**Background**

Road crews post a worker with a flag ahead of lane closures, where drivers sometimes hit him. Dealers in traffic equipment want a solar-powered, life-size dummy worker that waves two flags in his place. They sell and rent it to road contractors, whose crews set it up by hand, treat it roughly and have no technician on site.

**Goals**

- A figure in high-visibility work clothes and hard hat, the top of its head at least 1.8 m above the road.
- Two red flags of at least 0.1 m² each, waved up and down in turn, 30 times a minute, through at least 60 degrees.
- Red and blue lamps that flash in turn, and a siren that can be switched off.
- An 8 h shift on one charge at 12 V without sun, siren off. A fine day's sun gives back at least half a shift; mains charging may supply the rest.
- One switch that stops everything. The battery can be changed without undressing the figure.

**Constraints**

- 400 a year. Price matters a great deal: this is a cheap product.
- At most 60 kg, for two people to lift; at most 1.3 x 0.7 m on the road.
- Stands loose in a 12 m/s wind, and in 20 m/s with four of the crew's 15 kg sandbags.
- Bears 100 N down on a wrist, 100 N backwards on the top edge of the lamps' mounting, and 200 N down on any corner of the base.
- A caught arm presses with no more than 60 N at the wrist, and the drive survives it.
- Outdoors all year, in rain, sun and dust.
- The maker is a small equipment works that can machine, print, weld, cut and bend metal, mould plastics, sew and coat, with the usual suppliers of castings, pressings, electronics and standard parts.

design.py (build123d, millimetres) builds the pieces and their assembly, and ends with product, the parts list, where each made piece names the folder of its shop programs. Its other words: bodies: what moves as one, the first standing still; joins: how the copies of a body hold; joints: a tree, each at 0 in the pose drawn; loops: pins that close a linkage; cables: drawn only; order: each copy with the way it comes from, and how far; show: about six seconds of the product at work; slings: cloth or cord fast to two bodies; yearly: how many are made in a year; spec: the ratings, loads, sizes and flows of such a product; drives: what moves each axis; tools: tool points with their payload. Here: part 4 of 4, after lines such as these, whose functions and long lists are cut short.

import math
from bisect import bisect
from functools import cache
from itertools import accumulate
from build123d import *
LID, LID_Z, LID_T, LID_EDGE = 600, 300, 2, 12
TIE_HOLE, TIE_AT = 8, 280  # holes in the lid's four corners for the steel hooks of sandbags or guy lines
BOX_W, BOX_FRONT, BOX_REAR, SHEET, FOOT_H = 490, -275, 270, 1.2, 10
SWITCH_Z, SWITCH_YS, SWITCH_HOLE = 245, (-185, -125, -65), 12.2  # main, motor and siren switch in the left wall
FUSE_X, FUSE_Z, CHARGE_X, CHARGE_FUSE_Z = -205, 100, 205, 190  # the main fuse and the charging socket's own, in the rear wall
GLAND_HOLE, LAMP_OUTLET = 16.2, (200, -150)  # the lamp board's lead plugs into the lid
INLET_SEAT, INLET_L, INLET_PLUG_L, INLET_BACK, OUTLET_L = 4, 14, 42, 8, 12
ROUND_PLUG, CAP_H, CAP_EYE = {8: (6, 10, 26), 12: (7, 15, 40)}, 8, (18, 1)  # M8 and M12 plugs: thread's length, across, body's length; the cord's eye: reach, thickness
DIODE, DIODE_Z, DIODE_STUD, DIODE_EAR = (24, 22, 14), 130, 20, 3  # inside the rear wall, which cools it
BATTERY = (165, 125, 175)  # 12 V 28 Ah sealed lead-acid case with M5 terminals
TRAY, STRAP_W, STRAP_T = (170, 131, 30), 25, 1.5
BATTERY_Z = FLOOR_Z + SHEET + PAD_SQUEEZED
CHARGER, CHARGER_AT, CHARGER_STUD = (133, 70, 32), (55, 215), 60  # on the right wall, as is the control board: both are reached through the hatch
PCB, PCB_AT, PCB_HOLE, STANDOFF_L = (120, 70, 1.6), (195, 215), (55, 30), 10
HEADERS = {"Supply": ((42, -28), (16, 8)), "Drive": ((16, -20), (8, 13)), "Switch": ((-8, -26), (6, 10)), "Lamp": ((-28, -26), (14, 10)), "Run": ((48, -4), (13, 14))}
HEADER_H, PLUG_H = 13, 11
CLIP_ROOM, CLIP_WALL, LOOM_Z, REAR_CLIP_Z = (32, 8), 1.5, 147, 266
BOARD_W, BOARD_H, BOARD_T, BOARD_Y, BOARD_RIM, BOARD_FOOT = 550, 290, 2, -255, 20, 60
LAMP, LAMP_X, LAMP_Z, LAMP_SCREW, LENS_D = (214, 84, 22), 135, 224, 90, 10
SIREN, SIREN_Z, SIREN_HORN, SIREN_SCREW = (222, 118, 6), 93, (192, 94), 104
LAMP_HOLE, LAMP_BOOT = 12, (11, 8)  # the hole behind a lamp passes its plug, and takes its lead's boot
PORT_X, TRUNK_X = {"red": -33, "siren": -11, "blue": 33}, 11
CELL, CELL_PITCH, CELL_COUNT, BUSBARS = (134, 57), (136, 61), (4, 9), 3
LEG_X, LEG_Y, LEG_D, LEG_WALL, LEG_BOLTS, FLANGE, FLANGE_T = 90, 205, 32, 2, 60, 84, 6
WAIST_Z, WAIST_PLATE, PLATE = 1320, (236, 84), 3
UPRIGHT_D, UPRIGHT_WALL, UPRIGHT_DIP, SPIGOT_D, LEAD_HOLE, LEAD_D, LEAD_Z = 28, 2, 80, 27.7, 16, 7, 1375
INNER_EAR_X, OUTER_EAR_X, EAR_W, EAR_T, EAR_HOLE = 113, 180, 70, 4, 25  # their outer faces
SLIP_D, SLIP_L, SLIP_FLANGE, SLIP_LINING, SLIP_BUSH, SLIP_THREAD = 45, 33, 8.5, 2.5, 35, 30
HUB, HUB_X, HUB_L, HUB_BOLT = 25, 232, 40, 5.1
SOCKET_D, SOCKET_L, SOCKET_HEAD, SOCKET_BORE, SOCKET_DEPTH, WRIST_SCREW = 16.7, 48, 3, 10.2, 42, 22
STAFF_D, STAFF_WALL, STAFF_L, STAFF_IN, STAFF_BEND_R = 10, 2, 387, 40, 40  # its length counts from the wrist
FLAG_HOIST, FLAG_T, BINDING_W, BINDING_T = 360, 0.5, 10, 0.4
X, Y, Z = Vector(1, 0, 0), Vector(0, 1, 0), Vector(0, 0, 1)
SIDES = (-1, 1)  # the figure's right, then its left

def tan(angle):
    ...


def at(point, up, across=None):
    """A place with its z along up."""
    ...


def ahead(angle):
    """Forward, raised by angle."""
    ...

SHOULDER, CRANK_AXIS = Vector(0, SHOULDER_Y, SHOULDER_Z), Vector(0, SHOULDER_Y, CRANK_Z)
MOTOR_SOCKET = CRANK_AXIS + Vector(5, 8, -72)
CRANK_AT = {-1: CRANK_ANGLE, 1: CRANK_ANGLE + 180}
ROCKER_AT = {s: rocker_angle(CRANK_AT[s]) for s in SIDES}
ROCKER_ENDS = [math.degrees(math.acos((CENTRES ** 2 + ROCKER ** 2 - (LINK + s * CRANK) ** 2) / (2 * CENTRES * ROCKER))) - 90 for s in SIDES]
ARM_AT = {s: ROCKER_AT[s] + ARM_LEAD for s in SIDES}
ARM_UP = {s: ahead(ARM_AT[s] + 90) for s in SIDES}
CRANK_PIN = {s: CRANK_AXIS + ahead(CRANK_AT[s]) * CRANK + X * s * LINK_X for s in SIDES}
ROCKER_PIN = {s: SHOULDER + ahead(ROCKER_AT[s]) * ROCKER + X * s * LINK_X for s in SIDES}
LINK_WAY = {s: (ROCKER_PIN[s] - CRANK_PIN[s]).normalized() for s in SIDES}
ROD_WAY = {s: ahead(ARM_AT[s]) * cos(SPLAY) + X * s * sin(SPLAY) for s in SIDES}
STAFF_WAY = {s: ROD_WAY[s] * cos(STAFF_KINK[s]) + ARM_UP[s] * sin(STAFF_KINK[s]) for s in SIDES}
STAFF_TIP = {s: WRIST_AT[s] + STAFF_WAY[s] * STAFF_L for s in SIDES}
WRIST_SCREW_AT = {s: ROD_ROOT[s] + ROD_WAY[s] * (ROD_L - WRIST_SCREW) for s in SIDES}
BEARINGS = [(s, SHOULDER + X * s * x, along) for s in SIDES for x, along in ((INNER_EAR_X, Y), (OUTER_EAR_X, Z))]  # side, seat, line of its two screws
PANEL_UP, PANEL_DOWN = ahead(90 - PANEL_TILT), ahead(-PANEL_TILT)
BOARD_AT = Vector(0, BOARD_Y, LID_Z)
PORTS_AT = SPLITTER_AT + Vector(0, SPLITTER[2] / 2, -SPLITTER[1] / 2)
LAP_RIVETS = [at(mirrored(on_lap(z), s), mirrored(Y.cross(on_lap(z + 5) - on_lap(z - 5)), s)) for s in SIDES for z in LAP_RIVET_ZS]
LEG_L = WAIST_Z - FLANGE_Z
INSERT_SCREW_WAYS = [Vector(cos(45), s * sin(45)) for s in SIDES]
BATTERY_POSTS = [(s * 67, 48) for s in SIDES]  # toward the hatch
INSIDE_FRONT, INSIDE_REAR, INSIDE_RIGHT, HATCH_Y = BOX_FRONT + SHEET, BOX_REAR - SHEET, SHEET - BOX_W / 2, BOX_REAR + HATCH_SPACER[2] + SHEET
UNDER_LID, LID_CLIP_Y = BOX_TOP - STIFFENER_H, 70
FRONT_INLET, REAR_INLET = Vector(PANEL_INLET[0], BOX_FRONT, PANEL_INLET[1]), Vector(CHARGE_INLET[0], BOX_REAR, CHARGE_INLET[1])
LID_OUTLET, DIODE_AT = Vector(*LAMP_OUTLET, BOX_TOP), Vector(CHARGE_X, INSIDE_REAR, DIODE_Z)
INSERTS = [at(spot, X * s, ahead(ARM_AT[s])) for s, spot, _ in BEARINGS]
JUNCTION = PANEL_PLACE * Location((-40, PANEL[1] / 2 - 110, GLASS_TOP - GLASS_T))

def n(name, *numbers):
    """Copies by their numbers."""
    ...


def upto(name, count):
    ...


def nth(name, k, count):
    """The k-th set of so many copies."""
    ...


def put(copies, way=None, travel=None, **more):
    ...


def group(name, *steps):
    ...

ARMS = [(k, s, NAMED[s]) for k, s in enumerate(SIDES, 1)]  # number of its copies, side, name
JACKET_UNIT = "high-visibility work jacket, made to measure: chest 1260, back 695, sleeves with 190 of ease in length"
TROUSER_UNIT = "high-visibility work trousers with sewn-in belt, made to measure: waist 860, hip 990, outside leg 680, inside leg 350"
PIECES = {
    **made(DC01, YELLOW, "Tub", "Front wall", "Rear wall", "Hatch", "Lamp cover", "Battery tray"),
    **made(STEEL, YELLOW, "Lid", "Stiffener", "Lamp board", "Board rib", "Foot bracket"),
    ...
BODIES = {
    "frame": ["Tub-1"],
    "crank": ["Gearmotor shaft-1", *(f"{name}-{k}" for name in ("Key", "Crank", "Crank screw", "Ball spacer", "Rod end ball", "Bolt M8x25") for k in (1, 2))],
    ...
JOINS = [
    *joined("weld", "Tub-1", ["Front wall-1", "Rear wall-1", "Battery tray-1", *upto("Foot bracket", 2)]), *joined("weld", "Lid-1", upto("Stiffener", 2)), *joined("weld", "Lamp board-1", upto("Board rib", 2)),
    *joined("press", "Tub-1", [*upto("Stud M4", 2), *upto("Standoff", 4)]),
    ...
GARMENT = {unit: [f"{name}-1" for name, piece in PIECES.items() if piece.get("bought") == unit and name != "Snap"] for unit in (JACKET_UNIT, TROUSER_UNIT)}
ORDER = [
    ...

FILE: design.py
    group("rear wall", put("Rear wall-1"), put(upto("Hatch stud", 8), -Y, 15), put(nth("Stud M4", 2, 2), Y, 15)), put("@rear wall", Y, 20),
    *(put(f"Foot bracket-{k}", X * s, 20) for k, s, _ in ARMS), put(upto("Foot", 4), -Z, 20), put(upto("Foot nut", 4), Z, 20),
    put("Panel socket-1", -Y, 15), put("Gland nut-2", Y, 15), put("Charging socket-1", -Y, 15), put("Cap eye-1", Y, 15), put("Gland nut-3", Y, 15), put("Sealing cap-1", Y, 15),
    put("Blocking diode-1", -Y, 15), put(nth("Lock nut M4", 2, 2), -Y, 15), put(["Fuse holder-1", "Charging fuse holder-1"], Y, 40), put(upto("Fuse holder nut", 2), -Y, 40),
    put(upto("Switch", 3), path=[[-20, 0, 0], [0, 0, 100]]), put(upto("Switch boot", 3), X, 15), put("Bag plate-1", X, 15),
    put("Charge controller-1", X, 20), put(upto("Lock nut M4", 2), X, 15),
    group("board", put("Control board-1"), put([f"{name} header-1" for name in HEADERS], X, 10)), put("@board", X, 20), put(upto("Board screw", 4), path=[[40, 0, 0], [0, 0, 150]]),
    put(n("Cable clip", 1, 2), X, 15), put(n("Cable clip", 3, 4), Y, 15), put("Cable clip-5", -Y, 15), put(["Supply plug-1", "Switch plug-1", "Run plug-1"], X, 20), put(upto("Battery pad", 2), Z, 40),
    *(step for k, _, side in ARMS for step in (
        group(f"{side} stiffener", put(f"Stiffener-{k}"), put(nth("Weld nut", k, 4), Z, 25)),
        group(f"{side} leg", put(f"Leg flange-{k}"), put(f"Leg tube-{k}", Z, 20)))),
    group("lamp board", put("Lamp board-1"), put(upto("Board rib", 2), Y, 70), *(put(nth("Clinch nut M4", k, 2), -X * s, 10) for k, s, _ in ARMS), put(nth("Stud M4", 3, 2), -Y, 15),
          put("Hole plug-1", -Y, 12), put("Splitter-1", Y, 15), put(nth("Lock nut M4", 3, 2), Y, 15),
          *(step for colour in ("Red", "Blue") for step in (put(f"{colour} lamp-1", -Y, 20), put(f"{colour} lens-1", -Y, 20))),  # a lamp comes with its lens on
          put(upto("Screw M4x10", 4), Y, 15), put("Siren-1", -Y, 100), put(n("Screw M4x6", 5, 6), Y, 10), put(upto("Branch plug", 3), -Z, 10)),
    group("lid", put("Lid-1"), put(upto("Stud M6", 8), Z, 20), put(nth("Stud M6", 3, 4), -Z, 20), put("@Right stiffener", -Z, 30), put("@Left stiffener", -Z, 30), put(upto("Leg seal", 2), Z, 10),
          put("@Right leg", -Z, LEG_L + 10), put("@Left leg", -Z, LEG_L + 10), put(upto("Bolt M8x16", 8), -Z, 25), put(["Lid socket-1", *n("Cable clip", 6, 7)], -Z, 15), put("Gland nut-1", Z, 15),
          put("@lamp board", Z, 20), put(upto("Lock nut M6", 4), Z, 20), put("Lid plug-1", Z, 15), put("Lamp cover-1", Y, 70), *(put(nth("Screw M4x6", k, 2), X * s, 10) for k, s, _ in ARMS)),
    put("@lid", Z, 50), put(upto("Lid nut", 8), -Z, 15),
    # The trousers go down over the bare leg tubes; shells and fillers follow through the opened waist, and the belt is drawn tight.
    put(upto("Boot", 2), Z, LEG_L), put(GARMENT[TROUSER_UNIT], Z, LEG_L), put(upto("Leg shell", 2), Z, LEG_L),
    put("Hip filler-1", Z, 160), put("Waist filler-1", Z, 160), put("Waist filler-2", Z, 160), put(upto("Leg clamp", 4), Z, 80),
    *(group(f"{side} link", put(f"Link rod-{k}"), *(step for end, way in ((k, -LINK_WAY[s]), (k + 2, LINK_WAY[s])) for step in (
        put(f"Thin nut M8-{end}", way, 20), put([f"Rod end eye-{end}", f"Rod end ball-{end}"], way, 16)))) for k, s, side in ARMS),
    *(group(f"{side} rocker", put(f"Slip hub-{k}"), put(f"Rocker-{k}", X * s, 25), put(f"Slip hub nut-{k}", X * s, 20)) for k, s, side in ARMS),
    group("head", put("Head-1"), put(upto("Rivet nut", 4), -Z, 15), put("Neck seal-1", in_place="opened")),
    *(group(f"ear {k}", put(f"Bearing ear-{k}"), put(nth("Clinch nut M6", k, 2), -X * s, 5)) for k, (s, _, _) in enumerate(BEARINGS, 1)),
    group("chest",
          put("Shoulder beam-1"), *(put(f"@ear {k}", -Z, 30) for k in range(1, 5)), put("Neck plate-1", Z, 20), put("Neck post-1", Z, 20), put(upto("Upright", 2), -Z, 20), put("Motor plate-1", -Z, 20),
          put("Waist plate-1", -Z, UPRIGHT_DIP + 10), put("Grommet-1", -X, 12), put("@head", Z, 70), put(upto("Neck screw", 4), -Z, 20),
          *(step for k, (s, _, _) in enumerate(BEARINGS, 1) for step in (put([f"Flange bearing-{k}", f"Bearing inner ring-{k}"], -Y, 80), put(nth("Screw M6x16", k, 2), X * s, 20))),
          put(["Gearmotor case-1", "Gearmotor shaft-1"], path=[[45, 0, 0], [0, -200, 0]]), put(upto("Motor screw", 3), -X, 15), put("Motor plug-1", Y, 20),
          *(step for k, s, side in ARMS for step in (
              put(f"Shoulder shaft-{k}", X * s, 170), put(f"Hub key-{k}", path=[ARM_UP[s] * 5, ahead(ARM_AT[s]) * 20]), put(f"@{side} rocker", path=[-X * s * (SLIP_L + 3), -Y * 150]),
              put(f"Hub screw-{k}", -ARM_UP[s], 20), *(put(n("Ring screw", 4 * k - 3 + j, 4 * k - 1 + j), Plane(INSERTS[2 * k - 1] * at((0, 0, 0), way)).z_dir, 8) for j, way in enumerate(INSERT_SCREW_WAYS)),
              put(f"Key-{k}", ahead(CRANK_AT[s]), 8), put(f"Crank-{k}", X * s, 14), put(f"Crank screw-{k}", -ahead(CRANK_AT[s]), 12),
              put(n("Ball spacer", k, k + 2), X * s, 8), put(f"@{side} link", -Y, 120), put(n("Bolt M8x25", k, k + 2), X * s, 28), put(f"Thin nut M8-{k + 4}", -X * s, 8)))),
    put("@chest", Z, UPRIGHT_DIP + 10), *(put(nth("Clamp screw", k, 2), X * s, 25) for k, s, _ in ARMS),
    group("torso front", put("Torso front-1"), put(upto("Lap tape", 2), Z, 30)), put("@torso front", -Y, 200), put(n("Torso screw", 1, 2), -Y, 15),
    put("Torso back-1", Y, 200), put(n("Torso screw", 3, 4), Y, 15),
    *(step for k, s, side in ARMS for step in (
        *(put(copy, Plane(place).z_dir, 12) for copy, place in zip(nth("Push rivet", k, 3), LAP_RIVETS[3 * k - 3:])), put(f"Shaft seal-{k}", X * s, 70),
        group(f"{side} arm", put(f"Arm hub-{k}"), put(f"Arm rod-{k}", ROD_WAY[s], 20), put(f"Staff socket-{k}", ROD_WAY[s], SOCKET_L),
              put([f"Upper arm filler-{k}", f"Forearm filler-{k}"], -ARM_UP[s], 20)),
        put(f"@{side} arm", X * s, HUB_L + 5), put(f"Cap screw M5x35-{k}", ARM_UP[s], 40), put(f"Lock nut M5-{k}", -ARM_UP[s], 15), put(f"Shoulder pad-{k}", -ARM_UP[s], 50))),
    put(GARMENT[JACKET_UNIT], in_place="opened"), put(upto("Snap", 2), -Y, 10),  # its sleeves are drawn over the arms and its back over the head; zip and snaps are closed
    group("helmet", put("Helmet-1"), put("Helmet harness-1", -Z, 40)), put("@helmet", Z, 90), put("Chin strap-1", in_place="tied"),  # stretched under the chin
    *(step for k, s, side in ARMS for step in (
        group(f"{side} cloth", put(f"{side} flag-1"), put(f"{side} flag binding-1", in_place="opened")),  # sleeve and binding are sewn flat, before the staff goes in
        group(f"{side} flag", put(f"{side} staff-1"), put(f"@{side} cloth", STAFF_WAY[s], FLAG_HOIST + 10), put(f"Staff plug-{k}", STAFF_WAY[s], 18), put(nth("Flag tie", k, 2), in_place="tied")),
        put(f"@{side} flag", ROD_WAY[s], STAFF_IN + 5), put(f"Wrist screw-{k}", ARM_UP[s], 30), put(f"Wrist nut-{k}", -ARM_UP[s], 12))),
    group("panel", put("Solar panel-1"), put(upto("Solar cell", CELL_COUNT[0] * CELL_COUNT[1]), PANEL_UP, 10), put("Junction box-1", -PANEL_UP, 10)),  # it comes as one
    group("stand", put("Cross rail-1"), put(upto("Stand post", 2), -Y, 20), put(upto("Stand lug", 4), Y, 40), put(upto("Foot rail", 2), -Y, 20), put(upto("Slope rail", 2), PANEL_UP, 20),
          put("@panel", PANEL_UP, 30), put(upto("Bolt M6x12", 4), -PANEL_UP, 15)),
    put("@stand", -Y, 50), put(nth("Lock nut M6", 2, 4), -Y, 15),
    put("Battery-1", path=[[0, 0, TRAY[2]], [0, BOX_REAR + BATTERY[1], 0]]), put("Battery strap-1", in_place="threaded"),  # through the hatch, as in service
    put(["Drive plug-1", "Lamp plug-1"], path=[[110, 0, 0], [0, 150, 0]]), put("Panel plug-1", -Y, 15),
    group("hatch", put("Hatch-1"), put("Hatch gasket-1", -Y, 10), put(upto("Hatch spacer", 8), -Y, 10)), put("@hatch", Y, 20), put(upto("Hatch nut", 8), Y, 15),
]


def lead(d, colour, *corners):
    """A cable on the frame, straight from corner to corner, bent at three and a half diameters. Its cores and their crimped ends aren't drawn"""
    points = [Vector(c) for c in corners]
    ways = [(b - a).normalized() for a, b in zip(points, points[1:])]
    through = [(points[0], ways[0])]
    for corner, before, after in zip(points[1:], ways, ways[1:]):
        back = 3.5 * d * tan(before.get_angle(after) / 2)
        through += [(corner - before * back, before), (corner + after * back, after)]
    through.append((points[-1], ways[-1]))
    return {"d": d, "finish": f"{colour} rubber", "through": [["frame", [round(v, 1) for v in point], [round(v, 3) for v in way]] for point, way in through]}


# The charge controller's screw terminals, by their place along its lower edge
CHARGER_TERMINALS = {"panel": -40, "battery +": -15, "battery -": 0, "load +": 25, "load -": 40}
PLUG_X, CHARGER_X, SWITCH_BACK = STANDOFF_L + PCB[2] + HEADER_H + PLUG_H - BOX_W / 2, INSIDE_RIGHT + 24, BOX_W / 2 - SHEET - 20
IN_CLIP, WIRE_D, THIN_D, TRUNK_D, BRANCH_D = CLIP_WALL + CLIP_ROOM[1] / 2, 3.6, 3, 5, 3.5


def from_plug(name, out, down_to, aside=0):
    y, z = (a + b for a, b in zip(PCB_AT, HEADERS[name][0]))
    return (PLUG_X, y + aside, z), (PLUG_X + out, y + aside, z), (PLUG_X + out, y + aside, down_to)


def from_charger(name, down_to, aside=0):
    y = CHARGER_AT[0] + CHARGER_TERMINALS[name] + aside
    return (CHARGER_X, y, CHARGER_AT[1] - CHARGER[1] / 2), (CHARGER_X, y, down_to)


def to_switch(start, k, x, up=0):
    """Through the clips on the right and the front wall."""
    _, y, z = start[-1]
    loom = (INSIDE_RIGHT + IN_CLIP, y - 40, z), (INSIDE_RIGHT + IN_CLIP, INSIDE_FRONT + IN_CLIP, z), (x, INSIDE_FRONT + IN_CLIP, z)
    return *start, *loom, (x, SWITCH_YS[k], z), (x, SWITCH_YS[k], SWITCH_Z + up), (SWITCH_BACK, SWITCH_YS[k], SWITCH_Z + up)


def under_lid():
    """From the lamp plug through a slack loop and the clips under the lid to the socket in it."""
    *start, low = from_plug("Lamp", 45, 120)
    x, under = -120, UNDER_LID - IN_CLIP
    return *start, low, (x, *low[1:]), (x, low[1], 240), (-LEG_X, LID_CLIP_Y + 40, under), (-LEG_X, LID_OUTLET.Y, under), (*LAMP_OUTLET, under), LID_OUTLET - Z * INLET_BACK


def from_port(name, drop=25):
    """Out of a plug in the splitter, and down to a drip loop."""
    end = PORTS_AT + Vector(PORT_X[name], 0, -ROUND_PLUG[8][2])
    return end, end - Z * drop


def into_lamp(s):
    boot = BOARD_AT + Vector(s * LAMP_X, LAMP_BOOT[1], LAMP_Z)
    return boot + Vector(0, 28, -42), boot + Y * 28, boot


def over_hatch(x0, x1, low, z):
    """Up beside the hatch, and through the clip above it."""
    return (x0, OVER_HATCH[0], low), (x0, OVER_HATCH[0], z), (x1, OVER_HATCH[0], z)


def from_rear(end, out):
    """Straight forward from a terminal on the rear wall."""
    return Vector(end), Vector(end) - Y * out


PLUS, MINUS = (Vector(x, y, BATTERY_Z + BATTERY[2] - 2) for x, y in BATTERY_POSTS)
PANEL_OUT, PANEL_IN = (JUNCTION * Location((0, -30, -10))).position, FRONT_INLET - Y * (INLET_SEAT + INLET_PLUG_L)
FUSE_END, OVER_HATCH = BOX_REAR - 36, (INSIDE_REAR - IN_CLIP, REAR_CLIP_Z - 8)
CATHODE, ANODE = (DIODE_AT + Vector(s * 6, -DIODE[2]) for s in SIDES)
CHARGE_MINUS, CHARGE_PLUS = (REAR_INLET + Vector(s * 3, -SHEET - INLET_BACK) for s in SIDES)
CAP_TOP, CAP_CORD = REAR_INLET + Y * (OUTLET_L - SHEET + CAP_H), REAR_INLET + Vector(0, CAP_EYE[1], -CAP_EYE[0])
TRUNK_FROM, TRUNK_TO = PORTS_AT + X * TRUNK_X, LID_OUTLET + Z * (OUTLET_L + ROUND_PLUG[12][2])

# Rails and loads:
#   18 V, 2.5 A from the panel: 2 x 1.5 mm2 through the front socket to the charge controller. A fine day gives 10 Ah.
#   14.8 V, 4 A from a constant-voltage mains charger at the rear socket: 1.5 mm2 through the blocking diode (0.4 V, 1.6 W) and a 6 A fuse, then 2.5 mm2 to the main fuse, and black back.
#     The diode leaves the socket dead with the charger off, and its fuse is under two fifths of what the contacts bear. No other plug of the product fits it.
#   12 V battery, 20 A: 2.5 mm2 red through the fuse holder, and black, to the charge controller, which charges while the figure is off.
#   12 V, 20 A from the controller's load output: 2.5 mm2 red through the main switch, and black, to the supply plug; 16.2 A at most. The main switch is the stop: it cuts every load.
#   The 20 A motor switch comes to the run plug, 2 x 2.5 mm2. It lies in the motor's only feed, and breaks its current whatever timer and MOSFET do.
#   The control board has two timers, and a 3 A resettable fuse for all but the motor. The siren switch comes to the switch plug, 2 x 0.5 mm2.
#   Gearmotor, 6 A at its rated torque and 15 A at its peak: a MOSFET that is pulsed for speed, a 20 A freewheel diode, and 2 x 1.5 mm2 from the drive plug up the left leg. No brake or encoder.
#     A held arm slips at 9.2 A or less, or stalls the motor. A 6 A breaker that resets itself lies inside the freewheel loop, so that it sees the whole winding current: 8.1 A or more in a stall.
#   Red and blue lamps, 0.35 A each: a MOSFET each; siren, 0.85 A: it sounds with the red lamp. 5 x 0.5 mm2 from the lamp plug to the lid's socket, and from its plug to the splitter.
#     Each lamp and the siren has its own lead, 2 x 0.5 mm2, and its own plug there.
CABLES = [
    lead(LEAD_D, "black", PANEL_OUT, PANEL_OUT + PANEL_DOWN * 30, PANEL_IN + Vector(0, -150, 35), PANEL_IN + Vector(0, -100, -35), PANEL_IN - Y * 45, PANEL_IN),
    lead(LEAD_D, "black", FRONT_INLET + Y * 8, FRONT_INLET + Y * 65, (CHARGER_X, -100, 110), *from_charger("panel", 110)[::-1]),
    lead(WIRE_D, "red", PLUS, (PLUS.X, PLUS.Y, 213), (-150, PLUS.Y, 213), (-150, 100, FUSE_Z), (FUSE_X, 160, FUSE_Z), (FUSE_X, FUSE_END, FUSE_Z)),
    lead(WIRE_D, "red", (FUSE_X + 5, FUSE_END + 10, FUSE_Z), (-170, FUSE_END + 10, FUSE_Z), (-170, FUSE_END + 10, 70), (-170, 100, 70), *from_charger("battery +", 70)[::-1]),
    lead(WIRE_D, "black", MINUS, (MINUS.X, MINUS.Y, 228), (-175, MINUS.Y, 228), (-175, MINUS.Y, 95), *from_charger("battery -", 95)[::-1]),
    lead(WIRE_D, "red", (FUSE_X, FUSE_END + 10, FUSE_Z + 5), (FUSE_X, FUSE_END + 10, FUSE_Z + 22), *over_hatch(-163, CHARGE_X + 28, 150, REAR_CLIP_Z + 5),
         (CHARGE_X + 28, OVER_HATCH[0], 220), (CHARGE_X + 28, FUSE_END - 25, CHARGE_FUSE_Z), *from_rear((CHARGE_X, FUSE_END, CHARGE_FUSE_Z), 25)[::-1]),
    lead(THIN_D, "red", (CHARGE_X - 5, FUSE_END + 10, CHARGE_FUSE_Z), (170, FUSE_END + 10, CHARGE_FUSE_Z), (170, CATHODE.Y - 30, DIODE_Z), *from_rear(CATHODE, 30)[::-1]),
    lead(THIN_D, "red", *from_rear(ANODE, 60), *from_rear(CHARGE_PLUS, 66)[::-1]),
    lead(WIRE_D, "black", *from_charger("battery -", 52, 4), *over_hatch(-156, 150, 52, REAR_CLIP_Z), (170, CHARGE_MINUS.Y - 32, 250), *from_rear(CHARGE_MINUS, 32)[::-1]),
    lead(1.5, "black", CAP_TOP, CAP_TOP + Y * 10, (CAP_CORD.X, CAP_TOP.Y + 10, CAP_CORD.Z), CAP_CORD),  # the sealing cap's cord
    lead(WIRE_D, "red", *to_switch(from_charger("load +", LOOM_Z - 12), 0, 150, 8)),
    lead(WIRE_D, "red", *to_switch(from_plug("Supply", 14, LOOM_Z - 4, 3.6), 0, 160, -8)),
    lead(WIRE_D, "black", *from_plug("Supply", 30, 120, -3.6), (-200, 130, 120), *from_charger("load -", 120)[::-1]),
    lead(8, "grey", *to_switch(from_plug("Run", 32, LOOM_Z + 4), 1, 172)),
    lead(4, "grey", *to_switch(from_plug("Switch", 18, LOOM_Z + 12), 2, 184)),
    lead(LEAD_D, "black", *from_plug("Drive", 50, 110), (-105, 215, 110), (-105, *OVER_HATCH), (40, *OVER_HATCH), (LEG_X, LEG_Y, 215), (LEG_X, LEG_Y, WAIST_Z - UPRIGHT_DIP),
         (LEG_X + 8, LEG_Y, LEAD_Z), (45, LEG_Y, LEAD_Z), (20, 225, LEAD_Z - 37), (MOTOR_SOCKET.X, 262, LEAD_Z - 30), (MOTOR_SOCKET.X, 262, MOTOR_SOCKET.Z), MOTOR_SOCKET + Y * 20),  # with a drip loop
    lead(TRUNK_D, "black", *under_lid()),
    lead(TRUNK_D, "black", TRUNK_FROM, TRUNK_FROM - Z * 73, TRUNK_TO + Vector(0, -60, 108), TRUNK_TO + Z * 35, TRUNK_TO),
    lead(BRANCH_D, "black", *from_port("siren", 40), *(BOARD_AT + Vector(0, y, SIREN_Z + z) for y, z in ((120, 65), (120, 0), (94, 0)))),
    lead(BRANCH_D, "black", *from_port("red"), *into_lamp(-1)),
    lead(BRANCH_D, "black", *from_port("blue"), *into_lamp(1)),
]

product = {
    "name": "Solar flag-waving traffic safety robot",
    "yearly": 400,
    "pieces": PIECES,
    "bodies": BODIES,
    "joins": JOINS,
    "joints": [
        {"name": "crank", "type": "hinge", "on": "frame", "moves": "crank", "at": CRANK_AXIS, "axis": -X},
        *({"name": f"{side.lower()} link", "type": "hinge", "on": "crank", "moves": f"{side.lower()} link", "at": CRANK_PIN[s], "axis": -X} for _, s, side in ARMS),
        *({"name": f"{side.lower()} shoulder", "type": "hinge", "on": "frame", "moves": f"{side.lower()} arm", "at": SHOULDER + X * s * OUTER_EAR_X, "axis": -X,
           "range": [round(end - ROCKER_AT[s], 1) for end in ROCKER_ENDS]} for _, s, side in ARMS),
    ],
    "loops": [{"between": [f"{side.lower()} link", f"{side.lower()} arm"], "at": ROCKER_PIN[s], "axis": -X} for _, s, side in ARMS],
    "slings": [[f"{side} sleeve head-1", "frame", f"{side.lower()} arm"] for _, _, side in ARMS],
    # One motor rocks both shoulders through 70 degrees, 30 times a minute; its worm holds the arms when it stops
    "drives": [{"joint": "crank", "by": ["Gearmotor case-1", "Gearmotor shaft-1"], "rated": 8, "peak": 20, "speed": 180, "brake": False}],
    "tools": [{"on": f"{side} staff-1", "at": STAFF_TIP[s], "payload_kg": 0.15} for _, s, side in ARMS],
    "cables": CABLES,
    "order": ORDER,
    "show": [{"light": True, "seconds": 0.5}, {"move": {"crank": 1080}, "seconds": 6, "steady": True}],
    "spec": {"grams": 59000, "volts": 12, "watts": 22, "run_hours": 8,
             "loads": [{"on": "Arm rod-2", "newtons": 100, "way": -Z, "at": WRIST_SCREW_AT[1]}, {"on": "Lamp board-1", "newtons": 100, "way": Y, "at": BOARD_AT + Z * BOARD_H},
                       {"on": "Lid-1", "newtons": 200, "way": -Z, "at": (TIE_AT, -TIE_AT, LID_Z)}]},
}
